**Background**

Police bomb disposal teams are called to suspect bags in aircraft cabins, buses and rail cars. Their large robots cannot enter the aisle, so a technician in a suit has to go in. The teams need a tracked bomb disposal robot, driven from a distance, that can enter, reach a bag on the floor or in an overhead rack, and bring it out.

**Goals**

- Drive at 0.5 m/s on the level.
- Climb ramps of 30 degrees and steps of 160 mm rise and 280 mm going.
- Reach 2 m from the arm's root, and 2.5 m above the floor.
- Handle 5 kg at full reach, ahead and to either side, and 15 kg close in.
- Grip objects up to 250 mm across.
- Work for 3 hours of mixed driving and handling on one charge.
- Show the operator the way ahead, the way behind, both sides and the object in the grip.

**Constraints**

- Overall width while driving: 440 mm at most.
- Length of the base when it turns in a vestibule: 900 mm at most.
- It is loaded over a van ramp rated for 250 kg.
- The supply on board is 24 V, charged from outside without opening the robot.
- An emergency stop on the robot must end all driven movement. The arm must hold its load, and the pictures must stay on.
- It works outdoors in rain and on gritty ground.
- Twelve are needed a year. The maker is a small sheet-metal and machine shop. It cannot justify large moulds or dies for this number, and two fitters do the assembly.

**Design reasoning**

### What the aisle and the arm ask of each other

The aisle wants a narrow base and the reach wants a wide one. I size the arm first. From shoulder to elbow is 524 mm, from elbow to wrist 1200 mm at full stretch, and from wrist to jaw tips 515 mm, 2239 mm in all. The load sits 50 mm behind the tips, so 5 kg gives 49 N × 2.19 m = 107 N m at the shoulder. With the arm's own weight I estimate 343 N m.

Sideways is the worst case. The shoulder stands 122 mm from the turret's axis. I estimate the arm at 25 kg, centred 0.96 m beyond the shoulder. About the outer edge of the near track, 212 mm from the centreline:

- Overturning: 245 N × 0.87 m + 49 N × 2.10 m = 316 N m.
- Holding: 165 kg × 9.81 × 0.212 m = 343 N m.

That is a margin of only 8%. Ballast for a factor of 1.5 would weigh 63 kg and bring 190 kg to 253 kg, over the ramp's limit. So each flank gets a folding stabilizer.

### Stabilizers that fold against the flanks

A leg sliding straight out would need room inside a 300 mm hull that the batteries fill. Instead, a wing of bent aluminium sheet folds against each flank, with a skirt beside the track, and swings out from the front corner. Its hinge leans 10 degrees outward and 6 degrees forward, so a plate that clears the floor when folded sinks as it opens. The acetal foot lies flat on a level floor at 52 degrees, about 0.5 m from the centreline. At 80 degrees it reaches 27 mm below floor level, for camber.

A factor of 1.5 leaves 131 N m to the foot, 0.28 m outside the track's edge, which is about 470 N. I estimate that the self-locking 750 N actuator gives 600 N there.

### Tracks long enough for stairs, short enough to turn

The nosings of the given steps are √(160² + 280²) = 322 mm apart. The main tracks lie flat over only 320 mm between the first and last road wheels, so alone they would rock on every step. A fixed track that always bears on two nosings must lie flat over 645 mm, which would make the base about 1125 mm long.

I therefore add a pair of tilting front tracks on the front axle. Lowered 12.8 degrees, their nose wheels stand on the floor and the base spans 765 mm, more than two steps, though the tracks rise 34 mm under the front axle and the robot will pitch a little there. Upright, they leave the base about 800 mm long.

A screw actuator of 8 kN tilts them. With the centre of mass 220 mm behind the front axle, raising the front of the robot on the nose wheels takes about 719 N × 0.25 m = 180 N m, and the drive gives 250 N m up to 70 degrees. Nearer upright it lifts only the tracks. With 5 kg at full stretch ahead I estimate 270 N m on the lowered tracks, and the self-locking screw holds 8 kN × 0.044 m = 350 N m.

Moulded endless belts would need two large moulds for 24 belts of each length a year. Bought 08B roller chain with rubber pads needs only small tools, a mould for the pad and a wax die for its shoe, because the 202 pads are all alike. Each pad is cured onto a lost-wax steel shoe whose pins are riveted to the chain's lugs.

Each rear sprocket has 28 teeth and turns at 100 rpm: 28 × 12.7 mm × 100/min = 0.59 m/s. A 30 degree slope takes 466 N a side, or about 550 N with drag. The 36 N m gearmotor pulls 36/0.0567 = 635 N.

The robot's centre of mass lies only about 25 mm behind the first road wheels, so these get two springs each and the others one.

### A hull from plate, with the weight low

A cast hull would need large patterns for twelve pieces a year. Laser-cut and bent 5052 plate suits the shop: 10 mm flanks take the threads and axle loads, and 6 mm walls close the box. Holes that must line up are reamed after welding.

Two 12 V, 60 Ah gel batteries lie on the tray, with the electronics on a shelf above. The 12 mm deck of 6061 carries the turret on a bought slewing ring.

### Arm joints that hold without power

Linear actuators at the shoulder would be simple, but they cannot give its 220 degrees. Worm gears can, and braked motors hold them.

| Axis | Needed | Rated |
|---|---|---|
| Turret, full stretch on a 10 degree cross slope | 66 N m | 105 N m |
| Shoulder, 5 kg at full stretch | 343 N m, estimated | 450 N m |
| Elbow, the same | 211 N m, estimated | 320 N m |
| Wrist, 15 kg with the hand level | 68 N m and the hand's weight | 85 N m |
| Roll, 15 kg held 100 mm off centre | 15 N m | 22 N m |

The shoulder's motor gives 14.5 N m at 7.5 A; × 30/22 × 60 × 0.38 makes 450 N m. The low efficiency costs speed, 6 degrees a second, which is acceptable beside a bomb.

Links side by side would let the elbow fold further, but would carry the upper arm's weight about 77 mm off centre. I keep both links in one plane and accept 158 degrees at the elbow.

The gear cases are milled from 7075, and the shoulder and elbow shafts are 42CrMo4. The bronze wheels and ground worms are bought as matched sets.

### A telescope with a short hold at full stretch

A 350 mm telescope keeps the upper arm short in the aisle. A 50 mm square tube slides on shimmed acetal pads in a 60 mm one, driven by a Tr10×2 screw. At full stretch the two rows of pads are 111 mm apart. I estimate that the hand and 5 kg give 116 N m at the mouth, or about 17 MPa in the middle tube across the nut's screw holes. Even tripled at the holes' edges that is 51 MPa, below the 95 MPa or so that 6061-T6 endures; drag matters more. I estimate 450 N, and 780 N in grit, against a drive of 1100 N.

### The grip

The jaws stay parallel on 215 mm links and open 300 mm. A screw pulls one nut for both fingers. Before friction in the links, its 3000 N gives at least 300 N at each jaw over the whole opening. With rubber at a friction of 0.5 that holds 300 N, twice the weight of 15 kg.

### Cables, stop and cameras

One trunk rises in a coil through the slewing ring and bows past the shoulder to a board in the lower arm. From there a second harness bows past the elbow and rolls as a loop inside the telescope. A slip ring lets the gripper turn endlessly.

The stop button opens the contactor that feeds every drive. Brakes or self-locking screws then hold the arm, while the computer and six cameras stay on a separate fused supply. A sealed front socket charges the batteries in place.

### Building and servicing it

The welded hull gets its tilt actuator, traction drives and suspension first, then the front axle, tracks, stabilizers, batteries and electronics. The deck goes on with its turret and lower arm. Elbow, telescope, wrist and gripper follow, and the covers last.

Fuses and trunk plugs lie under a hatch. Three pairs of pieces have their pin holes reamed together and must be renewed as pairs.

### Check against the brief

- **Width 440 mm:** met, 440 mm over the folded skirts. They are flat, as a crease at their tails would make it 444 mm. Nothing is left for tolerance, so the skirts are tacked to the folded wings in a 440 mm gauge on the bare hull, and at assembly the shims behind the wings' rests set them to it again.
- **Base length 900 mm:** about 800 mm with the front tracks upright, but not shown for turning. The interlock keeps them down, at about 1030 mm, until the centre of mass lies 40 mm behind the first road wheels, not 25 mm, so a folded pose that gives this must be worked out. With a plug in a front socket they must stay below about 70 degrees.
- **Reach:** met, 2.24 m from the shoulder and 2.9 m above the floor.
- **5 kg at full reach:** not shown yet ahead, on lowered front tracks. The thinnest margin is at the elbow's worm wheel, which I estimate at 480 MPa on the flanks, of 520 MPa allowed. These 8% rest on estimated weights, so the sum must be repeated with weighed ones, and the gear enlarged if it fails. To the side it needs a floor 1080 mm wide for the stabilizers, so it is missed inside an aisle. While the stabilizers are folded, the controller stops the arm where the tracks alone still give a factor of 1.5 to the side, at 343/1.5 = 229 N m about the near track's edge. With the lower arm upright, the upper arm at full stretch gives less than the elbow's 211 N m there, so 5 kg can be held 1.66 m to the side of the shoulder. I ask the buyer whether that is enough between the seats. Astern the controller keeps the telescope in.
- **15 kg close in:** to be tested. The wrist has only 17 N m left for the hand's own weight, which must be summed first. With the telescope in and the upper arm level, the load alone gives the elbow 147 N × 1.32 m = 194 N m, so the poses allowed need a sum too.
- **Grip 250 mm:** met, 300 mm.
- **0.5 m/s:** met, 0.59 m/s.
- **30 degree ramps and steps:** the pull is enough; grip, which takes a friction of tan 30° = 0.58, and balance are to be calculated and tested.
- **3 hours:** to be tested, once the mean draw is added up. 1440 Wh allows 480 W on average, less what the gel cells lose at that rate. With all drives pulling, the robot draws 62 A and would empty them within an hour.
- **250 kg ramp:** met at the specified 190 kg. My sum of the groups is nearer 200 kg, so the first robot must be weighed.
- **24 V, charged from outside:** met.
- **Stop:** the circuit cuts every drive and keeps the pictures on. The arm's hold isn't shown: turret and roll have no worm, so their brakes must be specified for 66 × 24/124 = 13 N m and 15 × 18/72 = 4 N m at the gearmotor's shaft, and proved on each robot. The main camera's pan and tilt have no brake and may sink.
- **Views:** met unless the front tracks stand upright, with cameras front, rear, on both sides, on the elbow and at the gripper, but a selector sends only one picture at a time, which the buyer has yet to judge. With the front tracks upright, the side pictures are turned by 90 degrees, and the right track hides part of the front camera's view. The elbow's camera tilts only 7 degrees below the line of the upper arm, so the driving instructions call for a dipped upper arm in that pose, with this camera selected and panned ahead; whether it sees enough past the folded arm is to be tested.
- **Rain and grit:** seals, gaskets and the telescope's wiper are to be tested.
- **Twelve a year, two fitters:** no large moulds are needed; the assembly hours are still to be reckoned.

Two weak spots remain. With the front tracks raised, a slight slope or a load ahead rocks the robot onto them, so the software lowers them before it allows more reach. And renewing the batteries means hoisting off the deck with the folded arm.

design.py (build123d, millimetres) builds the pieces and their assembly, and ends with product, the parts list, where each made piece names the folder of its shop programs. Its other words: bodies: what moves as one, the first standing still; joins: how the copies of a body hold; joints: a tree, each at 0 in the pose drawn; stops: copies that meet at the end of a range; loops: pins that close a linkage; couples: gears, screws, belts and cables; springs: their two ends; order: each copy with the way it comes from, and how far; show: about six seconds of the product at work; slings: cloth or cord fast to two bodies; yearly: how many are made in a year; spec: the ratings, loads, sizes and flows of such a product; drives: what moves each axis; tools: tool points with their payload; harnesses: wires and cables with their ends, holds and runs, cut to length; tolerances: datums, sizes and fits that matter, by piece. Part 1 of 6:

FILE: design.py
"""Tracked bomb disposal robot: a narrow base with front tracks and two stabilizers, and an arm of seven axes.

x runs rearward from the front axle, the left flank is -y, z is up. Each link of the arm has its own frame, with X along
the link and Z across the robot to the right. In a worm gear's frame the wheel turns about Z and the worm lies along X, at +Y.
"""

from collections import namedtuple
from contextlib import contextmanager
from functools import cache, partial
from math import acos, asin, atan, atan2, copysign, cos, degrees, dist, hypot, pi, radians, sin, sqrt, tan

from build123d import *


LEFT, RIGHT = SIDES = (-1, 1)
SIDE_NAME = {LEFT: "left", RIGHT: "right"}
UP, DOWN, AFT, AHEAD, ACROSS = (0, 0, 1), (0, 0, -1), (1, 0, 0), (-1, 0, 0), (0, 1, 0)
RUN, BOND, SLIP, LEAD_IN = 0.05, 0.03, 0.12, 0.5  # the play of a running fit, of a keyed seat with retaining compound and of a wide spigot; the chamfer on seats and ends
PRESS, WIDE_PRESS = 0.05, 0.09  # a press fit's excess, up to 25 across and beyond
K5, N7 = 0.01, -0.02  # ISO 286: a journal that turns under its load, and a bearing's seat in aluminium, which is warmed for fitting
SHIM = 0.5  # a pack that is picked to set a bearing pair
BACKLASH = 0.06  # of each gear, in modules

# Hull
HULL_FRONT, HULL_REAR, HULL_TAIL, HULL_HALF = 86, 515, 684, 150
HULL_FLOOR, HULL_TOP, TAIL_TOP = 70, 457, 262
FLANK, WALL, SHEET = 10, 6, 4
HULL_INNER = HULL_HALF - FLANK
TAIL_SLOPE = ((612, HULL_FLOOR), (HULL_TAIL, 150))
CHIN, CHIN_STEP = 100, (211, 243)  # the front wall steps back behind the front tracks
RECESS_HALF, RECESS_REAR, RECESS_TOP, RECESS_SLOT = 64, 156, 262, (90, 138)
GASKET, GASKET_SHEET, DECK, DECK_LIP = 1, 1.2, 12, 4  # a gasket as squeezed, and as cut
DECK_UNDER = HULL_TOP + GASKET
DECK_TOP = DECK_UNDER + DECK
HOOD_HALF, HOOD_REAR, CAP_SHEET, CAP_LOW, CAP_TOP = 139, 642, 2, 407, 495
RADIO_Y, RADIO_Z, RADIO_SIZE, RADIO_LID, RADIO_PORT = 104, 402, (130, 260, 57), 3, 42
AERIAL_OFF, AERIAL_HEIGHT = {LEFT: -34, RIGHT: 14}, {LEFT: 208, RIGHT: 358}
HATCH_X, HATCH, HATCHWAY, HATCH_PLATE = 423, (182, 268, 8), (162, 240, 14), 3  # over the fuses, the contactor, the controller and the trunk's plugs
FOAM, FOAM_SHEET = 2, 3  # the hatch's seal as squeezed, and as cut
STOP_BOX, STOP_BOX_X, BUTTON_X, BUTTON_Z = (85, 156, 43), 383, 372, 495
SOCKETS, BREATHER = ((104, 358), (-112, 358), (88, 280)), (-88, 280)  # two outlets and the charging inlet
INLET_SEAT = (24, 2)  # a spot face that keeps the charging inlet's cap out of the upright front track's way
FRONT_CAMERA, REAR_CAMERA_Z, ISOLATOR_Z = (42, 436), 380, 315
BATTERY, BATTERY_X, TRAY_Z, CUSHION = (168, 260, 182), (249, 417), 124, 8
SHELF_FRONT, SHELF_REAR, SHELF_Z, SHELF, STANDOFF, STANDOFF_SHANK = 207, 505, 344, 3, 12, 4.2
MAIN_BOARD, ARM_BOARD, AXIS_BOARD, BOARD, BOARD_EDGE = (120, 90), (120, 56), (100, 56), 1.6, 4.5

# Tracks: roller chain ISO 606 08B-1
CHAIN_PITCH, CHAIN_ROLLER, CHAIN_PLATE, CHAIN_BACK, TOOTH = 12.7, 8.5, 5.9, 8.9, 7.2
PAD, SHOE, CARRIER = (22, 15, 50), (16, 3, 44), (20, 1.5, 34)  # a pad, the steel shoe in it and the chain's lugs under it
RIM, RIM_STEP = 4.5, 4.5  # the shoes run on the wheels' rims, which step down under the lugs
TRACK_Y, FRONT_TRACK_Y, WHEEL_GAP, DISC, DISC_RECESS = 187, 91, 12, 10, 4
WHEEL_HALF = WHEEL_GAP + DISC
HUB_HALF = WHEEL_HALF - DISC_RECESS
AXLE_Z, REAR_AXLE, NOSE = 129, (616, 178), 256
FRONT_TEETH, REAR_TEETH, FRONT_DISC, REAR_DISC = 35, 28, 158.8, 130.4
ROAD_X, ROAD_Z, ROAD_WHEEL, ROAD_HUB = (195, 355, 515), 72.5, 114, 60
ROAD_PITCH_R = ROAD_Z - PAD[1] - CHAIN_BACK
ROLLER_AT = (245, 192.5)
AXLE, JOURNAL, SPACER = 25, 20, 12
HORN, HORN_TAIL, TENSION_Z, TENSION_X, TENSION_BOLT, BAR = 10, 165, 170, (174, 204), 60, 16
TAKE_UP = (-2, 14)  # 28 of chain: more than the two links that are then taken out
ARM_Y, ARM_PLATE, ARM_PIVOT, ARM_STOP, ARM_TRAVEL = 152, 12, (68, 30), (10, 30), (-2, 5)
PIVOT, PIVOT_ROOT, PIVOT_BUSH, PIVOT_LENGTH, PIVOT_HUB, HUB_SPIGOT, PIVOT_BLOCK = 20, 25, 23, 30, 28, 26, (45, 20)
STUB_SPIGOT, STOP_PIN, STOP_ROOT, STOP_BUFFER = 16, 12, 20, 16
SPRING_X, SPRING_SEAT, SPRING_D, SPRING_LENGTH, RAIL_X = ((-64, -82), (-60,), (-60,)), 4, 15, 63, (105, 466)  # the first wheel has two springs
Spring = namedtuple("Spring", "wire coils free")
FRONT_SPRING, REAR_SPRING = Spring(2.8, 13, 70), Spring(2.8, 13, 68)  # 770 and 250 N a wheel, 2130 and 810 at the stop: the weight lies nearly over the first wheels
RAIL_Z = ROAD_Z + SPRING_SEAT + SPRING_LENGTH
DRIVE_Y, DRIVE_OFFSET, DRIVE_MOTOR = 94, 30, 80

# Front frame, about the front axle
FRAME_Y, FRAME, LEVER = 52, 12, 8
LEVER_TOP, CRANK, SIDE_CAMERA = (-8, 124), (23, -49), (-162, 21)
NOSE_TAKE_UP = (-6, 9.5)  # 2% of wear in a front chain, and more than two links in all
TILT_ANCHOR, EYE, CRANK_PIN = (330, 104), 16, 18
BRIDGE, BRIDGE_NECK, BRIDGE_FLOOR, NEEDLES, THRUST_WASHER = 42, (28, 10), 16, (32, 20), (44, 1.5)
GREASE_Y, GREASE_GAP, GREASE_ANGLE = 38.5, 2, 220  # between the two needle bearings of a shaft, ahead and below

# Stabilizers
HINGE_X, HINGE_Y, HINGE_Z, HINGE_TUBE, HINGE_LENGTH = 69, 140, 256, 24, 176
HINGE_LEAN, HINGE_RAKE = 10, 6  # outward and forward, so that the foot sinks all the way as it opens
WING_FRONT, WING_Y, WING_TOP, LEDGE_Z, SKIRT_Y, SKIRT_LOW, FOOT_X = 58, 207, 432, 262, 220, 90, 498
SKIRT_TAIL = (512, 550)  # where the upper and the lower edge end
FOOT, FOOT_TONGUE, HINGE_PACK, PACK = (56, 8), 16, 2, 1  # packs of shims take up what welding leaves
STRUT_PIVOT, STRUT_BALL, STRUT_Y, BALL_HEIGHT, SWIVEL = (481, 390), (170, 298), 178, 13, 20
BALL_LEAN, BALL_TOWARD, SOCKET_TURN = 17, 48, 8  # the stud leans forward and outward: the joint swings 7 of the 18 degrees that DIN 71802 allows
STABILIZER_DOWN, STABILIZER_OPEN = 52, 80  # the foot meets a level floor, and reaches 27 below it
GUSSET_Z, WING_REST = 407, (440, 276)
RIB_SADDLE, WELD_GAP = (16, 2), 0.3  # how far the rib reaches behind the hinge's axis, and inboard of it

# Turret
TURRET_X, TURRET_DISC, TURRET_TOP, RING_HEIGHT = 204, 256, 520, 26
RING_MODULE, RING_TEETH, PINION_TEETH = 2, 124, 24
PINION_LOW, PINION_WIDTH, PINION_BUSH = 4, 20, (20, 23, 10)
PINION_X = TURRET_X - RING_MODULE * (RING_TEETH + PINION_TEETH) / 2
GLAND_AT = (28, -36)

# Worm gears: module, teeth, the worm's pitch diameter, the wheel's hub and rim, shaft, its hexagons for the wheel and the flanges,
# the worm's journal, its ends and half its thread, and the wheel's pocket in the case
Worm = namedtuple("Worm", "module teeth pitch_d width rim shaft seat hexagon journal ends thread pocket")
BIG = Worm(2.5, 60, 35, 22, 26, 40, 41, 32, 20, (-74, 72), 24, 158)
MEDIUM = Worm(2.5, 44, 29, 20, 24, 40, 41, 32, 15, (-48, 42), 21, 118)
SMALL = Worm(2, 40, 24, 18, 18, 30, 26, None, 15, (-44, 37), 17, 87)
CENTRES = {gear: (gear.module * gear.teeth + gear.pitch_d) / 2 for gear in (BIG, MEDIUM, SMALL)}
BIG_CASE, BIG_HALF, BIG_COVER, CAGE_ROOM = 100, 34, 180, (56, 4)
CASE_WALL, CASE_HALF, CASE_FACE, PLUG_SEAT, PLUG_GRIP = 8.5, 24, 19, 12, 16  # of elbow and wrist
TRANSFER_MODULE, TRANSFER_TEETH, TRANSFER_PLATE, TRANSFER_ROOM, TRANSFER_DEPTH = 1.5, (22, 24, 30), 8, 18, 24  # pinion, idler and gear
IDLER_PIN, IDLER_BUSH = 12, (14, 15)
IDLER_CENTRES = TRANSFER_MODULE * sum(TRANSFER_TEETH[1:]) / 2
TRANSFER_CENTRES = IDLER_CENTRES + TRANSFER_MODULE * sum(TRANSFER_TEETH[:2]) / 2

# Arm
SHOULDER_AT, LOWER_ARM, LOWER_LEAN, UPPER_ARM, UPPER_DIP, HAND_DIP = (82, 662), 524, 1.2, 1020, 34, 30
LOWER_TUBE, LOWER_ROOT, CHEEK, CHEEK_TOP = (90, 70, 5), 150, 12, 230
COVER_TOP, COVER_HEIGHT, ARM_BOARD_X, ARM_PORTS = 384, 16, 306.5, (262, 300)
HOUSING_TOP, HOUSING_LOW, HOUSING_HALF, HOUSING_FRONT, HOUSING_SHEET = 95, -20, 42, 243, 3
HOUSING_ROOF = HOUSING_TOP - HOUSING_SHEET
TUBE_Y, TUBE_WALL, TUBE_CORNER, MOUTH_COLLAR = 18, 3, 6, 40
ROOT_PLATE, SLEEVE_X, SLEEVE_END, SKIM, WIPER = 12, 110, 144, 0.4, 3
OUTER_TUBE, MIDDLE_TUBE, INNER_TUBE = (60, 124, 610), (50, 297, 816), (40, 819, 940)
TELESCOPE_TRAVEL, NUT_X, HOLDER_END, SCREW_END = (-170, 180), 425, 229, 617  # at full stretch the two rows of pads are 111 apart
HOLDER_SEAT, HOLDER_FLANGE, HOLDER_FLATS, CABLE_NOTCH = 42, (48, 3), 43, (4, 25)  # the seat passes cuff and ties, and its notch the guide and the cable
PAD_INSET, PAD_SPREAD, SLIDE_PAD = 11, 11, 16
LEAD_SCREW, LEAD = 10, 2  # Tr10x2
PAN_X, PAN_HEIGHT, CAMERA_UP, BRACKET = 103, 25, 64, 3
TILT_PIVOT, TILT_FACE = (-112, 40), 40  # at the camera's tail, so that it can stand upright

# Hand
BOX_X, BOX_Y, BOX_Z, BOX_CAP = (-62, 48), (-94, 31), (-120, -38), -152
ROLL_AT, ROLL_MODULE, ROLL_TEETH = (-45, -81), 1, (18, 72)
HUB_X, HUB, FINGER_HALF, JAW_HALF, HUB_CHEEK = (58, 92, 118), 88, 17.5, 12, 6
OUTER_PIVOT, INNER_PIVOT, LINK, LINK_SHUT, LINK_SWING, JAW_TIP = (155, 55), (179, 27), 215, 2.7, 46, 515
CRANK_SHUT, NUT_PIN, PALM_X, JAW_PAD = -36, 18, (200, 222), 4
CRANK_BLOCK, JAW_TOE = (10, 2.5), 0.5  # the jaws meet at their tips first, and lie parallel once the pins' play is taken up

OLIVE, BLACK, ANODISED, RUBBER = "#4b4d3d paint", "#1e2024 paint", "#1f232a anodised", "black rubber"
PLATE, BILLET, HARD_ALLOY = "aluminium 5052-H32", "aluminium 6061-T6", "aluminium 7075-T6"
MILD, C45, ALLOY, STAINLESS, BRONZE, ACETAL = "structural steel S355", "steel C45", "alloy steel 42CrMo4", "stainless steel 303", "phosphor bronze", "acetal (POM)"


# ---------------------------------------------------------------- frames, sketches and hole features

FLIP = Rot(180, 0, 0)


def at(origin, z, x=None):
    return Location(Plane(origin, x_dir=x, z_dir=z))


def polar(r, angle, about=(0, 0)):
    return about[0] + r * cos(radians(angle)), about[1] + r * sin(radians(angle))


def point(frame, *p):
    return tuple(round(v, 3) for v in (frame * Pos(*(p or (0, 0, 0)))).position)


def way(frame, v=UP):
    return tuple(round(c, 6) for c in (frame * Pos(v)).position - frame.position)


def flank(y, x=0, z=0):
    """The side view's frame: X rearward, Y up."""
    return at((x, y, z), (0, -1, 0), AFT)


def outward(side, y, *spots):
    return [at((x, side * y, z), (0, side, 0), AFT) for x, z in spots]


def facing(z, *spots):
    return [at(p, z) for p in spots]


def circle_of(count, d, frame=Pos(), start=0, step=None):
    return [frame * Pos(*polar(d / 2, start + k * (step or 360 / count))) for k in range(count)]


def corners(length, width, frame=Pos()):
    return [frame * Pos(a * length / 2, b * width / 2) for a in SIDES for b in SIDES]


def closed(arcs):
    """A face bounded by points and three-point arcs, with straight lines between them."""
    edges = []
    for this, following in zip(arcs, arcs[1:] + arcs[:1]):
        if len(this) == 3:
            edges.append(Edge.make_three_point_arc(*this))
        if dist(this[-1], following[0]) > 1e-6:
            edges.append(Edge.make_line(this[-1], following[0]))
    face = Face(Wire(edges))
    return face if face.normal_at().Z > 0 else -face


def outline(*spots):
    """A polygon; a third number rounds that corner."""
    arcs = []
    for before, (x, y, *r), after in zip(spots[-1:] + spots[:-1], spots, spots[1:] + spots[:1]):
        if not any(r):
            arcs.append([(x, y)])
            continue
        p = Vector(x, y)
        a, b = ((Vector(*q[:2]) - p).normalized() for q in (before, after))
        half = acos(a.dot(b)) / 2
        arcs.append([tuple(q)[:2] for q in (p + a * (r[0] / tan(half)), p + (a + b).normalized() * (r[0] / sin(half) - r[0]), p + b * (r[0] / tan(half)))])
    return closed(arcs)


def oblong(x0, x1, y0, y1, r=0):
    return outline((x0, y0, r), (x1, y0, r), (x1, y1, r), (x0, y1, r))


def centred(length, width, r=0):
    return oblong(-length / 2, length / 2, -width / 2, width / 2, r)


def disc(d, x=0, y=0):
    return Pos(x, y) * Face(Wire.make_circle(d / 2))


def hexagon(flats):
    return outline(*(polar(flats / sqrt(3), 60 * k) for k in range(6)))


def wraps(circles):
    """For circles (x, y, r) in anticlockwise order: the angles between which a band lies on each."""
    leave = [degrees(atan2(b[1] - a[1], b[0] - a[0]) - acos((a[2] - b[2]) / dist(a[:2], b[:2]))) for a, b in zip(circles, circles[1:] + circles[:1])]
    return [(start, start + (end - start) % 360) for start, end in zip(leave[-1:] + leave[:-1], leave)]


def lobes(*circles):
    return closed([[polar(c[2], a, c) for a in (start, (start + end) / 2, end)] for c, (start, end) in zip(circles, wraps(circles))])


def strip(thickness, radius, *spots):
    """The section of a bent sheet. The points follow one face, and the metal lies to their left."""
    ways = [(Vector(*b) - Vector(*a)).normalized() for a, b in zip(spots, spots[1:])]
    near, far = [], []
    for p, a, b in zip(spots, ways[:1] + ways, ways + ways[-1:]):
        turn, q = a.cross(b).Z, Vector(*p) + Vector(-a.Y - b.Y, a.X + b.X) * (thickness / (1 + a.dot(b)))
        near.append((*p, (abs(turn) > 1e-9) * (radius + thickness * (turn > 0))))
        far.append((q.X, q.Y, (abs(turn) > 1e-9) * (radius + thickness * (turn < 0))))
    return outline(*near, *far[::-1])


def steps(start, outside, inside=(), edge=LEAD_IN):
    """Half the section of a turned piece: (diameter, up to z) from start onward, outside and inside, with its edges broken."""
    def run(sizes):
        return [p for (d, z), (_, z0) in zip(sizes, [(0, start), *sizes]) for p in ((d / 2, z0), (d / 2, z))]
    spots, broken = [Vector(*p) for p in run(outside) + run(inside or [(0, outside[-1][1])])[::-1]], []
    for before, p, after in zip(spots[-1:] + spots[:-1], spots, spots[1:] + spots[:1]):
        a, b = before - p, after - p
        cut = round(min(edge, 0.3 * a.length, 0.3 * b.length), 2) * (p.X > 0 and b.cross(a).Z > 0)
        broken += [p + a.normalized() * cut, p + b.normalized() * cut] if cut > 0.1 else [p]
    return Plane.XZ * outline(*((p.X, p.Y) for p in broken))


def profile(*spots):
    return Plane.XZ * outline(*spots)


def on_x(x, sketch):
    return Plane.YZ.offset(x) * sketch


def on_y(y, sketch):
    """A sketch in X and Z; it is extruded toward -Y."""
    return Plane.XZ.offset(-y) * sketch


def on_z(z, sketch):
    return Pos(0, 0, z) * sketch


def involute(module, teeth):
    """A gear of 20 degrees, with a tooth on +X."""
    r = module * teeth / 2
    base, root, tip = r * cos(radians(20)), r - 1.25 * module, r + module
    roll = lambda radius: tan(acos(base / radius)) - acos(base / radius)
    half = lambda radius: degrees((pi * module / 2 - BACKLASH * module) / (2 * r) + roll(r) - roll(radius))
    low = max(base, hypot(root, 1.25 * module / tan(radians(20))) if teeth > 22 else base)
    arcs = []
    for k in range(teeth):
        a = 360 * k / teeth
        foot = degrees((pi / 4 + 1.25 * tan(radians(20))) * module / r)
        rise, fall = ([polar(q, a + s * half(q)) for q in (low, (low + tip) / 2, tip)] for s in SIDES)
        arcs += [[polar(root, a - foot)], rise, fall[::-1], [polar(root, a + foot)]]
    return closed(arcs)


THREAD_PITCH = {3: 0.5, 4: 0.7, 5: 0.8, 6: 1, 8: 1.25, 10: 1.5}
CLEARANCE = {2.9: 3.2, 3: 3.4, 4: 4.5, 5: 5.5, 6: 6.6, 8: 9}
SINK = 2.24  # ISO 10642 head, in diameters
CAP, BUTTON, FLUSH, TAPPING, HEX = "ISO4762", "ISO7380", "ISO10642", "TAPPING", "ISO4017"
Screws = namedtuple("Screws", "kind d length places recess", defaults=[0])  # places: under the heads, z out of the work


def sink(places, *spots, frame=Pos()):
    """Cuts a hole of that half section at each place; frame is where the piece lies among the places."""
    tool = Solid.revolve(profile((0, spots[0][1]), *spots, (0, spots[-1][1])), 360, Axis.Z)
    add([frame.inverse() * p * tool for p in (places if isinstance(places, list) else [places])], mode=Mode.SUBTRACT)


def drilled(places, d, depth, frame=Pos()):
    sink(places, (d / 2, 0), (d / 2, -depth), frame=frame)


def seat(places, d, depth, frame=Pos()):
    sink(places, (d / 2 + LEAD_IN, 0), (d / 2, -LEAD_IN), (d / 2, -depth), frame=frame)


def tapped(screws, frame=Pos()):
    if screws.kind == TAPPING:
        drilled(screws.places, 2.2, screws.length + 2, frame)
    else:
        drilled(screws.places, screws.d, screws.length + round(3.5 * THREAD_PITCH[screws.d] + 0.5), frame)


def passed(screws, frame=Pos()):
    r, head = CLEARANCE[screws.d] / 2, SINK * screws.d / 2
    mouth = [(head, 0), (r, r - head)] if screws.kind == FLUSH else [(r, 0)]
    if screws.recess:
        room = {3: 6.5, 4: 8, 5: 10, 6: 11, 8: 15}[screws.d] / 2
        mouth = [(room, screws.recess), (room, 0), (r, 0)]
    sink(screws.places, *mouth, (r, -screws.length), frame=frame)


def threads(screws, start, frame=Pos()):
    """The tapped holes of a bought unit, from start under the heads."""
    pitch = THREAD_PITCH[screws.d]
    return [{"male": False, "d": screws.d, "pitch": pitch, "from": point(frame.inverse() * p, 0, 0, -start), "to": point(frame.inverse() * p, 0, 0, -screws.length - 3 * pitch)} for p in screws.places]


def thread(male, d, pitch, start, end):
    return {"male": male, "d": d, "pitch": pitch, "from": (0, 0, start), "to": (0, 0, end)}


KEY_DEPTH = {2: 1.2, 4: 2.5, 5: 3, 8: 4}  # DIN 6885, in the shaft


def key_plan(key):
    width, _, length = key
    return lobes((-(length - width) / 2, 0, width / 2), ((length - width) / 2, 0, width / 2))


def key_place(shaft, key, z):
    return at((shaft / 2 - KEY_DEPTH[key[0]], 0, z), AFT, UP)


def key_top(shaft, key):
    return shaft / 2 - KEY_DEPTH[key[0]] + key[1] + 0.3


def keyseat(shaft, key, z):
    extrude(key_place(shaft, key, z) * key_plan(key), key[1], mode=Mode.SUBTRACT)


def keyway(shaft, key):
    extrude(oblong(0, key_top(shaft, key), -key[0] / 2, key[0] / 2), 40, both=True, mode=Mode.SUBTRACT)


PIECES, SHAPES = {}, {}


def made(material, finish, **words):
    """Lists make_<piece> among the made pieces."""
    def listed(make):
        folder = make.__name__.removeprefix("make_")
        name = folder.replace("_", " ").capitalize()
        PIECES[name], SHAPES[name] = {"folder": folder, "material": material, "finish": finish, **words}, cache(make)
        return SHAPES[name]
    return listed


def bought(what, finish, grams, **words):
    """Lists make_<piece> among the bought pieces."""
    def listed(make):
        return SHAPES[stocked(make.__name__.removeprefix("make_").replace("_", " ").capitalize(), what, make, finish=finish, grams=grams, **words)]
    return listed


def stocked(name, what, make, *sizes, **words):
    if name not in PIECES:
        PIECES[name], SHAPES[name] = {"bought": what, **words}, cache(partial(make, *sizes))
    return name


# ---------------------------------------------------------------- standard parts

def make_screw(kind, d, length):
    r, tip = d / 2, min(0.12 * d, 0.6)
    wide, high, key = {CAP: ({3: 5.5, 4: 7, 5: 8.5, 6: 10, 8: 13}.get(d), d, 0.8 * d), BUTTON: ({3: 5.7, 4: 7.6, 5: 9.5, 6: 10.5, 8: 14}.get(d), 0.55 * d, 0.62 * d),
                       FLUSH: (SINK * d, 0, 0.62 * d), TAPPING: (5.6, 2.2, 2), HEX: (d, 0, 13)}[kind]
    head = {CAP: [(r, 0), (wide / 2, 0), (wide / 2, 0.9 * high), (0.45 * wide, high)], FLUSH: [(r, r - wide / 2), (wide / 2, 0)], HEX: [(r, 0)]}.get(
        kind, [(r, 0), (wide / 2, 0), (wide / 2, 0.2 * high), (0.4 * wide, 0.65 * high), (0.25 * wide, high)])
    with BuildPart() as p:
        revolve(profile((0, -length), (r - tip, -length), (r, tip - length), *head, (0, high)), Axis.Z)
        if kind == HEX:
            extrude(hexagon(key), 5.3)
        else:
            extrude(on_z(high, hexagon(key)), -0.42 * d, mode=Mode.SUBTRACT)
    return p.part


def screw(kind, d, length, finish=None):
    size = f"{'' if kind == TAPPING else 'M'}{d}x{length}"
    title = {CAP: "cap screw", BUTTON: "button screw", FLUSH: "countersunk screw", TAPPING: "tapping screw", HEX: "hexagon bolt"}[kind]
    title = {None: "", OLIVE: "painted ", BLACK: "black "}[finish] + title
    return stocked(f"{title.capitalize()} {size}", f"{kind} {size}", make_screw, kind, d, length, finish={None: "stainless steel", BLACK: "blackened steel"}.get(finish, finish))


def make_ring(start, outside, inside=(), edge=0.3):
    with BuildPart() as p:
        revolve(steps(start, outside, inside, edge), Axis.Z)
    return p.part


def make_nut(d, flats, height):
    with BuildPart() as p:
        extrude(hexagon(flats), height)
        drilled(FLIP, d, height)
    return p.part


def make_key(key):
    with BuildPart() as p:
        extrude(key_plan(key), key[1])
    return p.part


def make_clip(groove, outside, thickness, mouth):
    with BuildPart() as p:
        revolve(steps(0, [(outside, thickness)], [(groove, thickness)], 0), Axis.Z)
        extrude(oblong(0, outside, -mouth / 2, mouth / 2), thickness, mode=Mode.SUBTRACT)
    return p.part


SHOULDER_SCREWS = {6: (5, 9.5, 10, 4.5), 12: (10, 16, 18, 9)}  # ISO 7379 by shoulder: the thread and its length, the head and its height


def make_shoulder_screw(d, length):
    """z = 0 is the shoulder's end."""
    size, reach, head, high = SHOULDER_SCREWS[d]
    length += 0.2
    with BuildPart() as p:
        revolve(steps(-reach, [(size, 0), (d - RUN, length), (head, length + high)]), Axis.Z)
        extrude(on_z(length + high, hexagon(d / 2)), -size / 2, mode=Mode.SUBTRACT)
    return p.part


def shoulder_screw(d, length):
    size, reach, *_ = SHOULDER_SCREWS[d]
    return stocked(f"Shoulder screw {d}x{length}", f"ISO 7379 shoulder screw {d} x {length}, M{size}", make_shoulder_screw, d, length, finish="stainless steel", material="steel",
                   threads=[thread(True, size, THREAD_PITCH[size], 0, -reach)])


def parallel_key(key):
    size = "x".join(map(str, key))
    return stocked(f"Key {size}", f"DIN 6885 A parallel key {size}", make_key, key, finish="steel", material="steel")


def dowel(d, length):
    return stocked(f"Dowel {d}x{length}", f"ISO2338 {d}x{length}", make_ring, 0, [(d, length)])


E_CLIPS = {8: (6, 12, 0.7), 12: (9, 18.5, 1.1), 18: (12, 23, 1.3)}  # DIN 6799 by shaft: groove, outside, thickness
CIRCLIPS = {25: (23.9, 28.6, 1.2)}  # DIN 471


def e_clip(shaft):
    groove = E_CLIPS[shaft][0]
    return stocked(f"Retaining clip {groove}", f"DIN6799 {groove}", make_clip, *E_CLIPS[shaft], 0.85 * groove)


def circlip(shaft):
    return stocked(f"Circlip {shaft}", f"DIN 471 circlip {shaft}", make_clip, *CIRCLIPS[shaft], 3, flexible=True, finish="blackened steel", material="spring steel")


BEARINGS = {
    "6005": (25, 32, 47, 12, None), "6805": (25, 28.8, 37, 7, None), "3005": (25, 32, 47, 16, "sealed double-row ball bearing"),
    "6006": (30, 40.5, 55, 13, "sealed ball bearing"), "6908": (40, 52, 62, 12, "sealed ball bearing"), "6810": (50, 55, 65, 7, "sealed thin-section ball bearing"),
    "3204": (20, 33, 47, 20.6, "sealed double-row ball bearing"), "30202": (15, 24, 35, 11.75, "taper roller bearing"),
    "7204": (20, 30, 47, 14, "angular contact ball bearing"), "32908": (40, 51, 62, 15, "taper roller bearing")}
CUPS = {"30202": 10, "32908": 12}  # ISO 355: the outer ring's own width


def bearing(code):
    bore, split, outside, width, kind = BEARINGS[code]
    cup = CUPS.get(code, width)
    what, words = (f"{kind} {code}, {bore} x {outside} x {width}", {"finish": "steel", "material": "steel"}) if kind else (f"BEARING {code}", {})
    return (stocked(f"Bearing {code} inner ring", what, make_ring, 0, [(split, width)], [(bore, width)], **words),
            stocked(f"Bearing {code} outer ring", what, make_ring, 0, [(outside, cup)], [(split + 0.1, cup)], **words))


def shim(bore, outside, pack=SHIM):
    return stocked(f"Shims {bore}x{outside}x{pack}", f"DIN 988 shim rings {bore} x {outside}, pack of {pack}", make_ring, 0, [(outside - 0.2, pack)], [(bore + 0.2, pack)], 0, finish="steel", material="steel")


def plain_bush(bore, outside, length):
    return stocked(f"Plain bush {bore}x{length}", f"steel-backed PTFE plain bush {bore} x {outside} x {length}", make_ring, 0, [(outside + PRESS, length)], [(bore, length)], finish="steel", material="steel")


BUSH_FLANGE = 2
BUSH = stocked("Flanged bush", "sintered bronze flanged bush 12 x 16 x 14", make_ring, -12, [(16, 0), (22, BUSH_FLANGE - 0.1)], [(12, BUSH_FLANGE - 0.1)], finish="bronze", material="bronze")
NEEDLE_BEARING = stocked("Needle bearing", "drawn cup needle bearing HK2520, 25 x 32 x 20", make_ring, 0, [(NEEDLES[0] + WIDE_PRESS, NEEDLES[1])], [(AXLE + RUN, NEEDLES[1])], finish="steel", material="steel", grams=33)
AXLE_WASHER = stocked("Thrust washer", "PTFE-faced thrust washer 26 x 44 x 1.5", make_ring, 0, [THRUST_WASHER], [(26, THRUST_WASHER[1])], finish="steel", material="steel")
WASHER_THICK = 1.6
WASHER = stocked("Washer M8", "ISO7089 M8", make_ring, 0, [(16, WASHER_THICK)], [(8.4, WASHER_THICK)], 0, finish=OLIVE)
PIVOT_THRUST = stocked("Pivot thrust washer", "PTFE-faced thrust washer 20 x 36 x 1.5", make_ring, 0, [(36, THRUST_WASHER[1])], [(PIVOT + 0.2, THRUST_WASHER[1])], finish="steel", material="steel")
BUMP_STOP = stocked("Bump stop", "polyurethane sleeve 11.6 x 16 x 12, 90 Shore A", make_ring, 0, [(STOP_BUFFER, ARM_PLATE)], [(STOP_PIN - 0.4, ARM_PLATE)], finish=RUBBER, material="TPU")
LIP_SEAL = stocked("Lip seal", "shaft seal G 40 x 47 x 4", make_ring, 0, [(47, 4)], [(40, 4)], finish=RUBBER, material="rubber NBR")
BRIDGE_SEAL = stocked("Bridge seal", "double-lip shaft seal SD 25 x 32 x 4", make_ring, 0, [(NEEDLES[0], 4)], [(AXLE, 4)], finish=RUBBER, material="rubber NBR")
CABLE_BUSH = stocked("Cable bush", "push-in nylon cable bush 9 x 4", make_ring, -3.8, [(9 + PRESS, 0), (12, 1.5)], [(6.5, 1.5)], finish="black plastic", material="PA6")
NUT, STUD_NUT = stocked("Nut M8", "ISO4032 M8", make_nut, 8, 13, 6.8), stocked("Nut M6", "ISO4032 M6", make_nut, 6, 10, 5.2)


def grommet(hole, wall, cable):
    return stocked(f"Grommet {hole}x{wall}", f"rubber membrane grommet {hole} x {wall}", make_ring, -wall - 2, [(hole + 2, -wall), (hole, 0), (hole + 4, 2)], [(hole - 5, 0.8), (cable, 2)], 0.6,
                   finish=RUBBER, material="rubber EPDM")


def headed_pin(d, grip):
    """A pin with its head on z = 0 and a groove for a DIN 6799 clip."""
    groove, _, thickness = E_CLIPS[d]
    with BuildPart() as p:
        revolve(steps(-grip - thickness - 2.5, [(d - RUN, -grip - thickness - 0.15), (groove, -grip - 0.1), (d - RUN, 0), (d + 4, 2.5)], edge=0.4), Axis.Z)
    return p.part


def face_screws(d, circle, length, grip):
    """Four countersunk screws into a gearmotor's face, through a wall of that grip."""
    return Screws(FLUSH, d, length, circle_of(4, circle, Pos(0, 0, grip), 45))


def make_gearmotor_case(d, length, shaft, screws, pilot):
    """The face is z = 0; behind it lie the gearhead, the motor, and the brake with the encoder."""
    with BuildPart() as p:
        revolve(steps(-length, [(d - 3, -0.86 * length), (d - 1, -0.44 * length), (d - 3, -0.42 * length), (d, 0)], [(0, -10), (shaft + 0.1, 0)], 1), Axis.Z)
        if pilot:
            revolve(steps(-1, [(pilot[0] - RUN, pilot[1])], [(shaft + 4, pilot[1])], 0.3), Axis.Z)
        tapped(screws)
    return p.part


def make_gearmotor_shaft(d, length, key, tang):
    with BuildPart() as p:
        revolve(steps(-10, [(d - BOND if key else d, length)]), Axis.Z)
        if key:
            extrude(key_place(d, key, length - key[2] / 2 - 1) * key_plan(key), key[1])
        if tang:
            extrude([on_z(length, oblong(-d, d, s * tang / 2, s * d)) for s in SIDES], -TANG_LENGTH, mode=Mode.SUBTRACT)
    return p.part


Gearmotor = namedtuple("Gearmotor", "case shaft d length screws")


def gearmotor(name, what, d, length, grams, shaft, screws, key=None, tang=None, pilot=None, **words):
    grip = screws.places[0].position.Z
    return Gearmotor(stocked(f"{name} gearmotor", what, make_gearmotor_case, d, length, shaft[0], screws, pilot, finish="#2c2c31 paint", grams=grams, threads=threads(screws, grip)),
                     stocked(f"{name} gearmotor shaft", what, make_gearmotor_shaft, *shaft, key, tang, finish="steel", material="steel", **words), d, length, screws)


TURRET_KEY, MOTOR_KEY, PINION_KEY, TANG, TANG_LENGTH, ROLL_BUSH = (4, 4, 40), (4, 4, 22), (2, 2, 20), 6, 12, (14, 16, 10)
ELBOW_PILOT, PLUG_FLANGE = (22, 2), (44, 4)
BRAKED = "with brake and absolute multi-turn SSI encoder"
TURRET_MOTOR = gearmotor("Turret", f"planetary gear motor 24 V 60 W, 230:1, 22 N m, {BRAKED}", 42, 186, 1350, (12, 44), face_screws(4, 34, 20, DECK), TURRET_KEY)
SHOULDER_MOTOR = gearmotor("Shoulder", f"planetary gear motor 24 V 200 W, 43:1, 16 N m, {BRAKED}", 50, 190, 2000, (12, 25), face_screws(5, 38, 16, TRANSFER_PLATE), MOTOR_KEY)
ELBOW_MOTOR = gearmotor("Elbow", f"planetary gear motor 24 V 150 W, 66:1, 18 N m, {BRAKED}", 42, 178, 1350, (12, PLUG_GRIP + TANG_LENGTH), face_screws(4, 34, 12, PLUG_FLANGE[1]), tang=TANG - RUN, pilot=ELBOW_PILOT)
WRIST_MOTOR = gearmotor("Wrist", f"planetary gear motor 24 V 70 W, 30:1, 5 N m, {BRAKED}", 36, 145, 760, (12, PLUG_GRIP + TANG_LENGTH), face_screws(3, 22, 20, PLUG_GRIP), tang=TANG - RUN)
ROLL_MOTOR = gearmotor("Roll", f"planetary gear motor 24 V 40 W, 100:1, 6 N m, {BRAKED}", 32, 122, 520, (8, 24), face_screws(3, 26, 16, ROLL_BUSH[2]), PINION_KEY)
SCREW_LENGTH = SCREW_END - HOLDER_END + 4
TELESCOPE_MOTOR = gearmotor("Telescope", "spindle gear motor 24 V 60 W, 8:1, Tr10x2 spindle on thrust bearings, with absolute multi-turn SSI encoder", 32, 104, 520, (LEAD_SCREW, SCREW_LENGTH), face_screws(3, 24, 10, 4),
                            threads=[thread(True, LEAD_SCREW, LEAD, 5, SCREW_LENGTH)])
JAW_MOTOR = gearmotor("Jaw", "spindle gear motor 24 V 40 W, 51:1, Tr10x2 spindle on thrust bearings, with absolute multi-turn SSI encoder", 32, 100, 460, (LEAD_SCREW, 66), face_screws(3, 24, 14, 8),
                      threads=[thread(True, LEAD_SCREW, LEAD, 6, 66)])


def board_holes(size, frame=Pos()):
    return corners(size[0] - 2 * BOARD_EDGE, size[1] - 2 * BOARD_EDGE, frame * Pos(0, 0, BOARD))


Header = namedtuple("Header", "pins x y turn pegs")  # Mega-Fit, with the span of its two pegs
FEED_HEADER, TRUNK_HEADER, ARM_HEADER = Header(6, 49, -22, 90, 21.7), Header(2, 49, 0, 90, 12.3), Header(2, -42, -20, 0, 12.3)


def bare_board(size, *headers):
    with BuildPart() as p:
        extrude(centred(*size), BOARD)
        drilled(board_holes(size), 3.2, BOARD)
        for h in headers:
            drilled([Pos(h.x, h.y, BOARD) * Rot(0, 0, h.turn) * Pos(s * h.pegs / 2, -3) for s in SIDES], 3, BOARD)
    return p.part


@made("FR4", "green")
def make_main_board():
    return bare_board(MAIN_BOARD, FEED_HEADER, TRUNK_HEADER)


@made("FR4", "green")
def make_arm_board():
    return bare_board(ARM_BOARD, ARM_HEADER)


@made("FR4", "green")
def make_axis_board():
    return bare_board(AXIS_BOARD)


CLAMP_FOOT, CLAMP_REACH = 5, 13
CLAMP_SCREW = Screws(BUTTON, 3, 8, [Pos(0, CLAMP_REACH, CLAMP_FOOT)])
CLAMP_HEIGHT, POST_HEIGHT, TIE_BRIDGE, TRUNK_CABLE, ARM_CABLE = 7, 24, 3.5, 6.4, 8.4
CHEEK_CLAMP_HEIGHT = BIG_HALF + POST_HEIGHT - LOWER_TUBE[1] / 2 - CHEEK


def clamp_screws(*places):
    return CLAMP_SCREW._replace(places=[p * CLAMP_SCREW.places[0] for p in places])


def cable_clamp(height, bore):
    """An eye along X that springs round the bundle, on a foot with one screw"""
    r = bore / 2 + 2.5
    with BuildPart() as p:
        extrude(on_x(0, outline((-r, 0), (CLAMP_REACH + 6, 0), (CLAMP_REACH + 6, CLAMP_FOOT, 1), (r, CLAMP_FOOT), (r, height + r, r - 0.5), (-r, height + r, r - 0.5))), 5, both=True)
        drilled(at((5, 0, height), AFT), bore, 10)
        extrude(on_z(height, centred(10, 1.2)), r, mode=Mode.SUBTRACT)
        passed(CLAMP_SCREW)
    return p.part


@bought("adhesive cable tie mount 12 x 12", "black plastic", 1, material="PA6")
def make_tie_mount():
    with BuildPart() as p:
        extrude(centred(12, 12, 1.5), 1)
        extrude(centred(7, 4), TIE_BRIDGE)
        extrude(on_z(1, centred(3.4, 4)), 1.4, mode=Mode.SUBTRACT)
    return p.part


TIE_SCREW = Screws(FLUSH, 3, 8, [Pos(-9, 0, 2.5)])


@bought("screw-down cable tie mount 18 x 10", "black plastic", 1, material="PA6")
def make_screwed_tie_mount():
    with BuildPart() as p:
        extrude(oblong(-13.5, 4.5, -5, 5, 1.5), 2.5)
        extrude(centred(7, 10), TIE_BRIDGE)
        extrude(on_z(1, centred(3.4, 10)), 1.4, mode=Mode.SUBTRACT)
        passed(TIE_SCREW)
    return p.part


@made("PA12", "black plastic")
def make_frame_clamp():
    return cable_clamp(CLAMP_HEIGHT, 4.6)


@made("PA12", "black plastic")
def make_trunk_clamp():
    return cable_clamp(CLAMP_HEIGHT, TRUNK_CABLE - 0.2)


@made("PA12", "black plastic")
def make_cable_post():
    return cable_clamp(POST_HEIGHT, ARM_CABLE - 0.2)


@made("PA12", "black plastic")
def make_cheek_clamp():
    return cable_clamp(CHEEK_CLAMP_HEIGHT, ARM_CABLE - 0.2)


# ---------------------------------------------------------------- hull

EDGE_Y = HULL_HALF - FLANK / 2
TAIL_DECK = TAIL_TOP + WALL
CAP_REAR = HOOD_REAR + CAP_SHEET
HULL_SIDE = {s: flank(s * EDGE_Y) for s in SIDES}
ON_DECK = Pos(TURRET_X, 0, DECK_TOP)
ON_PINION = Pos(PINION_X, 0, DECK_TOP)
HATCH_AT = Pos(HATCH_X, 0, DECK_TOP + FOAM)
ON_STOP_BOX = Pos(STOP_BOX_X, 0, DECK_TOP + FOAM + HATCH_PLATE)
TURRET_MOTOR_AT = Pos(PINION_X, 0, DECK_UNDER)
BUTTON_AT, = outward(LEFT, STOP_BOX[1] / 2, (BUTTON_X, BUTTON_Z))
RADIO_AT = {s: at((CAP_REAR, s * RADIO_Y, RADIO_Z), AFT, ACROSS) for s in SIDES}
RADIO_PORTS = [RADIO_AT[s] * Pos(0, RADIO_PORT, SHEET) for s in SIDES]
AERIAL_AT = {s: at((AERIAL_OFF[s], RADIO_SIZE[1] / 2, 28), ACROSS) for s in SIDES}
HOOD_GLAND_AT, RADIO_GLAND_AT = Pos(616, 26, CAP_TOP), at((CAP_REAR + 28, RADIO_SIZE[0] / 2 - RADIO_Y, 456), ACROSS)  # the video transmitter's lead bows from one to the other
SOCKET_AT = facing(AHEAD, *((HULL_FRONT, y, z) for y, z in SOCKETS))
INLET_AT = SOCKET_AT[2] * Pos(0, 0, -INLET_SEAT[1])
FRONT_CAMERA_AT, REAR_CAMERA_AT = at((HULL_FRONT, *FRONT_CAMERA), AHEAD, ACROSS), at((HOOD_REAR, 0, REAR_CAMERA_Z), AFT, ACROSS)
ISOLATOR_AT = at((HOOD_REAR, 0, ISOLATOR_Z), AFT, ACROSS)
BREATHER_AT = at((HULL_FRONT, *BREATHER), AHEAD, ACROSS)
SHELF_TOP = SHELF_Z + SHELF
MAIN_BOARD_AT = Pos(305, 0, SHELF_Z + STANDOFF)
HULL_BOARD_AT = {s: Pos(290, s * 92, SHELF_Z + STANDOFF) for s in SIDES}
HULL_BOARD_HOLES = board_holes(MAIN_BOARD, MAIN_BOARD_AT) + [p for s in SIDES for p in board_holes(AXIS_BOARD, HULL_BOARD_AT[s])]
CONTROLLER_AT, CONTACTOR_AT, FUSE_BLOCK_AT, FUSE_AT = SHELF_UNITS = [Pos(440, y, SHELF_TOP) for y in (0, -112, -77, 100)]
HANGER_X, HANGER_LOW = 186, 356  # under the turret's axis
TRUNK_CLAMP_AT = at((HANGER_X, 0, HANGER_LOW + 8), AFT, UP)
HANGER_SCREWS = Screws(BUTTON, 4, 10, facing(DOWN, *((HULL_FRONT + 18, s * 12, DECK_UNDER - SHELF) for s in SIDES)))
BATTERY_TOP = TRAY_Z + WALL + BATTERY[2]
STRUT_PORT, WINDOW_TOP = (478, 432), 435
MOTOR_PORT, RECESS_PORT = at((HULL_FRONT, 38, 324), AHEAD, UP), at((RECESS_REAR - SHEET, 37, 98), AHEAD)

DECK_SCREWS = Screws(FLUSH, 6, 25, facing(UP, *((x, s * EDGE_Y, DECK_TOP) for x in (201, 300, 399, 498) for s in SIDES)))
LASHING_AT, LASHING_SCREWS = [Pos(105, s * EDGE_Y, DECK_TOP) * Rot(0, 0, 90 - 90 * s) for s in SIDES], Screws(BUTTON, 6, 30, [Pos(s * 9, 0, 3) for s in SIDES])
TAIL_SCREWS = Screws(BUTTON, 5, 16, facing(UP, *((x, s * EDGE_Y, TAIL_DECK) for x in (652, 674) for s in SIDES)))
STRAP_SCREWS = [Screws(BUTTON, 5, 8, [place]) for place in (Pos(RECESS_REAR - 16, 0, RECESS_TOP + WALL + SHELF), at((HULL_REAR - WALL - SHELF, 0, BATTERY_TOP + 18), AHEAD))]
BLOCK_AT = {s: [Pos(x + ARM_PIVOT[0], s * (HULL_INNER - PIVOT_BLOCK[1] / 2), TRAY_Z) for x in ROAD_X] for s in SIDES}
DRAIN_AT = facing(DOWN, (RECESS_REAR + 24, -90, HULL_FLOOR), (HULL_REAR - 24, 90, HULL_FLOOR))  # at both ends of the battery bay
REST_AT, REST_FACE = {s: outward(s, HULL_HALF, WING_REST)[0] for s in SIDES}, WING_Y - SHEET - HULL_HALF
REST_SCREW = Screws(CAP, 8, 50, [Pos(0, 0, REST_FACE - 13)], 13)
TRAY_SCREWS = Screws(FLUSH, 5, 16, [block * Pos(16, 0, WALL) for s in SIDES for block in BLOCK_AT[s][:2]])
INNER_RING_SCREWS = Screws(CAP, 8, 25, circle_of(12, 144, ON_DECK * Pos(0, 0, -DECK) * FLIP, 15))
OUTER_RING_SCREWS = Screws(CAP, 8, 25, circle_of(12, 200, ON_DECK * Pos(0, 0, 13) * FLIP), 10)
STOP_BOX_SCREWS = Screws(BUTTON, 4, 10, corners(STOP_BOX[0] - 12, STOP_BOX[1] - 12, ON_STOP_BOX * Pos(0, 0, -HATCH_PLATE) * FLIP))
HATCH_RIM = (HATCH[0] + HATCHWAY[0]) / 4, (HATCH[1] + HATCHWAY[1]) / 4
HATCH_SCREWS = Screws(BUTTON, 4, 12, [HATCH_AT * Pos(x, y, HATCH_PLATE) for x, y in (  # all round; the stop box stiffens the middle of the front edge
    *((k * HATCH_RIM[0] / 3, s * HATCH_RIM[1]) for k in (-3, -1, 1, 3) for s in SIDES), *((HATCH_RIM[0], k * HATCH_RIM[1] / 2) for k in (-1, 0, 1)), *((-HATCH_RIM[0], s * (STOP_BOX[1] / 2 + 6)) for s in SIDES))])
GUARD_SCREWS = Screws(FLUSH, 4, 20, facing(DOWN, *((PINION_X + 6, s * 38, DECK_UNDER) for s in SIDES)))
DECK_DOWEL, GUARD_DOWELS, RING_DOWELS = (6, 20), [ON_PINION * Pos(20, s * 52) for s in SIDES], circle_of(2, 144, ON_DECK)  # these set the turret gear's centres

DIAMOND_AT, RING_DOWEL_AT = RING_DOWELS  # the round one stands next to the pinion
DIAMOND_HEAD, DIAMOND_WAIST, DIAMOND_FLANK = (5.9, 11.5), 4.4, 30  # the head is captive between the deck and the floor of the ring's hole
DIAMOND_SHANK, R6 = (4, 8), 0.02  # r6 in the deck's H7
RADIO_SCREWS = Screws(BUTTON, 4, 10, corners(40, 28, Pos(0, RADIO_PORT, SHEET)))
LID_SCREWS = Screws(BUTTON, 4, 10, corners(RADIO_SIZE[0] - 12, RADIO_SIZE[1] - 12, Pos(0, 0, RADIO_SIZE[2] + RADIO_LID)))
BREATHER_SCREWS = Screws(BUTTON, 5, 12, [BREATHER_AT * Pos(s * 12.5, 0) for s in SIDES])
BONDING_SCREWS = [Screws(BUTTON, 5, 6, outward(s, HOOD_HALF, (570, 346))) for s in SIDES]  # for a strap against static charge
MODULE_AT = Pos(0, -55, SHEET)
MODULE_SCREWS = Screws(BUTTON, 4, 6, [Pos(s * 48, 0, 2) for s in SIDES])
UNIT_SCREWS = Screws(BUTTON, 3, 6, [Pos(s * 42, 0, 3) for s in SIDES])


def moved(screws, *frames):
    return screws._replace(places=[f * p for f in frames for p in screws.places])


def camera_screws(grip):
    return Screws(BUTTON, 4, grip + 6 + (grip > 10) * 2, [Pos(s * 12, 0, -grip) * FLIP for s in SIDES])


def horn_screws(side):
    return Screws(BUTTON, 8, 20, outward(side, HULL_HALF + HORN + WASHER_THICK, *((x, z) for x in (104, 136) for z in (174, 202))))


def rail_screws(side):
    return Screws(CAP, 6, 25, outward(side, HULL_HALF + BAR, *((x, RAIL_Z + BAR / 2) for x in (147, 275, 307, 435))))


def drive_screws(side):
    return Screws(BUTTON, 8, 20, circle_of(4, 75, outward(side, HULL_HALF, REAR_AXLE)[0], 45))


def shelf_screws(side):
    return Screws(BUTTON, 5, 12, facing((0, -side, 0), *((x, side * (HULL_INNER - PACK - SHELF), SHELF_Z + 45) for x in (222, 375))))


def cap_screws(side):
    return Screws(BUTTON, 4, 6, outward(side, HOOD_HALF + CAP_SHEET, (532, CAP_LOW + 12), (620, CAP_LOW + 12)))


def arm_spot(x, spot):
    return x + spot[0], ROAD_Z + spot[1]


@made(PLATE, OLIVE)
def make_hull_side():
    here = HULL_SIDE[LEFT]
    with BuildPart() as p:
        extrude(outline((HULL_FRONT, HULL_FLOOR, 8), (*TAIL_SLOPE[0], 16), (*TAIL_SLOPE[1], 16), (HULL_TAIL, TAIL_TOP), (HULL_REAR, TAIL_TOP), (HULL_REAR, HULL_TOP), (HULL_FRONT, HULL_TOP)), FLANK / 2, both=True)
        for screws in (DECK_SCREWS, moved(LASHING_SCREWS, *LASHING_AT), TAIL_SCREWS, horn_screws(LEFT), rail_screws(LEFT), shelf_screws(LEFT)):
            tapped(screws, here)
        passed(drive_screws(LEFT), here)
        drilled(outward(LEFT, HULL_HALF, REAR_AXLE), 50.2, FLANK, here)
        drilled(outward(LEFT, HULL_HALF, ROLLER_AT), 10, FLANK, here)
        drilled(outward(LEFT, HULL_HALF, *(arm_spot(x, ARM_PIVOT) for x in ROAD_X)), PIVOT_ROOT, FLANK, here)
        drilled(outward(LEFT, HULL_HALF, *(arm_spot(x, ARM_STOP) for x in ROAD_X)), STOP_ROOT, FLANK, here)
        drilled(outward(LEFT, HULL_HALF, STRUT_PORT), 12, FLANK, here)
        tapped(moved(REST_SCREW, REST_AT[LEFT]), here)
    return p.part


@made(PLATE, OLIVE)
def make_hull_floor():
    with BuildPart() as p:
        extrude(on_y(0, strip(WALL, 10, (CHIN + WALL, HULL_FLOOR), *TAIL_SLOPE, (HULL_TAIL, TAIL_TOP))), HULL_INNER, both=True)
        extrude(oblong(0, RECESS_REAR, -RECESS_HALF, RECESS_HALF, 10), 100, mode=Mode.SUBTRACT)
        drilled([Pos(HULL_REAR + 10, s * (HULL_INNER - 12), HULL_FLOOR + WALL) for s in SIDES], 8, WALL)  # the tail's drains
        drilled(DRAIN_AT, 12, WALL)
    return p.part


@made(PLATE, OLIVE)
def make_front_wall():
    with BuildPart() as p:
        extrude(on_y(0, strip(WALL, 10, (HULL_FRONT, HULL_TOP), (HULL_FRONT, CHIN_STEP[1]), (CHIN, CHIN_STEP[0]), (CHIN, HULL_FLOOR))), HULL_INNER, both=True)
        extrude(on_x(0, oblong(-RECESS_HALF, RECESS_HALF, 0, RECESS_TOP)), RECESS_REAR, mode=Mode.SUBTRACT)
        drilled([MOTOR_PORT, *SOCKET_AT], 16, WALL)
        drilled(SOCKET_AT[2], *INLET_SEAT)
        drilled([FRONT_CAMERA_AT], 9, WALL)
        drilled(BREATHER_AT, 3, WALL)
        passed(BREATHER_SCREWS)
        passed(moved(camera_screws(WALL), FRONT_CAMERA_AT))
    return p.part


@made(PLATE, OLIVE)
def make_nose_recess():
    with BuildPart() as p:
        extrude(on_z(HULL_FLOOR, strip(SHEET, 6, (HULL_FRONT + WALL, -RECESS_HALF), (RECESS_REAR, -RECESS_HALF), (RECESS_REAR, RECESS_HALF), (HULL_FRONT + WALL, RECESS_HALF))), RECESS_TOP - HULL_FLOOR)
        extrude(on_x(RECESS_REAR, lobes(*((0, z, 13) for z in RECESS_SLOT))), -SHEET, mode=Mode.SUBTRACT)
        drilled(RECESS_PORT, 12, SHEET)
    return p.part


@made(PLATE, OLIVE)
def make_recess_roof():
    with BuildPart() as p:
        extrude(oblong(HULL_FRONT + WALL, RECESS_REAR, -RECESS_HALF, RECESS_HALF, 2), WALL)
        tapped(STRAP_SCREWS[0], Pos(0, 0, RECESS_TOP))
    return p.part


@made(PLATE, OLIVE)
def make_bulkhead():
    with BuildPart() as p:
        extrude(on_x(HULL_REAR - WALL, oblong(-HULL_INNER, HULL_INNER, HULL_FLOOR + WALL, HULL_TOP)), WALL)
        extrude(on_x(HULL_REAR - WALL, oblong(-115, 115, SHELF_Z + 5, WINDOW_TOP, 20)), WALL, mode=Mode.SUBTRACT)
        tapped(STRAP_SCREWS[1])
    return p.part


@made(PLATE, OLIVE)
def make_tilt_lug():
    floor = HULL_FLOOR + WALL - TILT_ANCHOR[1]
    with BuildPart() as p:
        extrude(outline((-18, floor), (90, floor), (12, 16, 20), (-18, 16, 14)), FLANK / 2, both=True)
        drilled(Pos(0, 0, FLANK / 2), 12, FLANK)
    return p.part


def hinge_lug(inner, outer, under):
    """under: where its underside lies along the hinge."""
    wall = lambda y: (HULL_FRONT - point(HINGE_AT[LEFT], 0, y, under)[0]) / cos(radians(HINGE_RAKE))
    with BuildPart() as p:
        extrude(outline((wall(-outer), -outer), (wall(inner), inner), (wall(0) - 8, inner), (-13, 8, 12), (-13, -13, 12), (wall(0) - 7, -13, 6)), FLANK / 2, both=True)
        drilled(Pos(0, 0, FLANK / 2), 12, FLANK)
    return p.part


@made(PLATE, OLIVE)
def make_lower_hinge_lug():
    return hinge_lug(18, 8, -BUSH_FLANGE - FLANK)


@made(PLATE, OLIVE)
def make_upper_hinge_lug():
    return hinge_lug(56, -10, HINGE_HEAD)


@made(PLATE, OLIVE)
def make_strut_lug():
    wall = STRUT_Y - HULL_HALF
    with BuildPart() as p:
        extrude(outline((-14, wall), (-11, -11, 9), (11, -11, 9), (14, wall)), -FLANK)
        drilled(Pos(), 8, FLANK)
    return p.part


@made(BILLET, OLIVE)
def make_deck():
    front, rear, half, nose = HULL_FRONT - DECK_LIP - TURRET_X, HULL_REAR - TURRET_X, HULL_HALF + DECK_LIP, PINION_X - TURRET_X - 28
    with BuildPart() as p:
        extrude(outline((rear, -half, 4), (rear, half, 4), (front, half, 6), (front, 66, 10), (nose, 34, 20), (nose, -34, 20), (front, -66, 10), (front, -half, 6)), -DECK)
        drilled(Pos(), 116, DECK)
        drilled(ON_PINION, PINION_BUSH[1], DECK, ON_DECK)
        drilled([*GUARD_DOWELS, RING_DOWEL_AT], DECK_DOWEL[0], DECK, ON_DECK)
        drilled(DIAMOND_AT, DIAMOND_SHANK[0], DECK, ON_DECK)
        extrude(Pos(HATCH_X - TURRET_X, 0) * centred(*HATCHWAY), -DECK, mode=Mode.SUBTRACT)
        tapped(HATCH_SCREWS, ON_DECK)
        tapped(HANGER_SCREWS, ON_DECK)
        for screws in (DECK_SCREWS, moved(LASHING_SCREWS, *LASHING_AT), INNER_RING_SCREWS, GUARD_SCREWS, moved(TURRET_MOTOR.screws, TURRET_MOTOR_AT)):
            passed(screws, ON_DECK)
    return p.part


@made("rubber EPDM", RUBBER)
def make_deck_gasket():
    with BuildPart() as p:
        extrude(oblong(HULL_FRONT, HULL_REAR, -HULL_HALF, HULL_HALF), GASKET_SHEET)
        extrude(oblong(HULL_FRONT + WALL, HULL_REAR - WALL, 2 - HULL_INNER, HULL_INNER - 2, 4), GASKET_SHEET, mode=Mode.SUBTRACT)
        for screws in (DECK_SCREWS, moved(LASHING_SCREWS, *LASHING_AT)):
            passed(screws, Pos(0, 0, HULL_TOP))
    return p.part


@bought("stainless lashing ring 30 x 5 on a saddle plate, 4 kN", "stainless steel", 30)
def make_lashing_ring():
    reach, eye, r = FLANK / 2 + DECK_LIP + 4, 4.5, 15
    with BuildPart() as p:
        extrude(oblong(-16, 16, -9, reach - 4, 4), 3)
        extrude(on_x(0, lobes((reach - 6, 1.5, 1), (reach, eye, eye))), 5, both=True)
        revolve(Pos(0, reach, eye - r) * disc(5, r), Axis((0, 0, eye - r), ACROSS))
        passed(LASHING_SCREWS)
    return p.part


@made(PLATE, OLIVE)
def make_hatch():
    with BuildPart() as p:
        extrude(centred(*HATCH), HATCH_PLATE)
        drilled(ON_STOP_BOX * Pos(-11, 20), 30, HATCH_PLATE, HATCH_AT)
        passed(HATCH_SCREWS, HATCH_AT)
        passed(STOP_BOX_SCREWS, HATCH_AT)
    return p.part


@made("foam", RUBBER)
def make_hatch_gasket():  # closed-cell EPDM
    with BuildPart() as p:
        extrude(on_z(-FOAM, centred(*HATCH)), FOAM_SHEET)
        extrude(on_z(-FOAM, centred(*HATCHWAY)), FOAM_SHEET, mode=Mode.SUBTRACT)
        passed(HATCH_SCREWS, HATCH_AT)
    return p.part


@made(PLATE, OLIVE)
def make_tail_plate():
    with BuildPart() as p:
        extrude(oblong(HULL_REAR, HULL_TAIL, -HULL_HALF, HULL_HALF, 2), WALL)
        drilled([Pos(REAR_AXLE[0] - DRIVE_OFFSET, s * DRIVE_Y, WALL) for s in SIDES], DRIVE_MOTOR + 1, WALL)
        passed(TAIL_SCREWS, Pos(0, 0, TAIL_TOP))
    return p.part


@made(PLATE, OLIVE)
def make_motor_hood():
    with BuildPart() as p:
        extrude(on_z(TAIL_DECK, strip(SHEET, 6, (HULL_REAR, -HOOD_HALF), (HOOD_REAR, -HOOD_HALF), (HOOD_REAR, HOOD_HALF), (HULL_REAR, HOOD_HALF))), CAP_TOP - 5 - TAIL_DECK)
        for side in SIDES:
            tapped(cap_screws(side))
            tapped(moved(RADIO_SCREWS, RADIO_AT[side]))
        drilled(RADIO_PORTS, 16, 12)
        extrude(on_z(DECK_TOP - 7, oblong(HULL_REAR, HULL_REAR + 3, -HULL_HALF, HULL_HALF)), 40, mode=Mode.SUBTRACT)
        for screws in BONDING_SCREWS:
            tapped(screws)
        drilled(ISOLATOR_AT, 36.4, SHEET)
        drilled(REAR_CAMERA_AT, 9, SHEET)
        passed(moved(camera_screws(SHEET), REAR_CAMERA_AT))
    return p.part


@made(PLATE, OLIVE)
def make_hood_cap():
    with BuildPart() as p:
        extrude(on_y(0, strip(CAP_SHEET, CAP_SHEET, (CAP_REAR, CAP_LOW), (CAP_REAR, CAP_TOP), (HULL_REAR, CAP_TOP), (HULL_REAR, DECK_TOP - 6))), HOOD_HALF + CAP_SHEET, both=True)
        for side in SIDES:
            passed(moved(RADIO_SCREWS, RADIO_AT[side]))
        drilled(RADIO_PORTS, 16, 12)
        drilled(HOOD_GLAND_AT, 12.3, CAP_SHEET)
    return p.part


CAP_END_AT = {s: flank(s * (HOOD_HALF + CAP_SHEET / 2)) for s in SIDES}
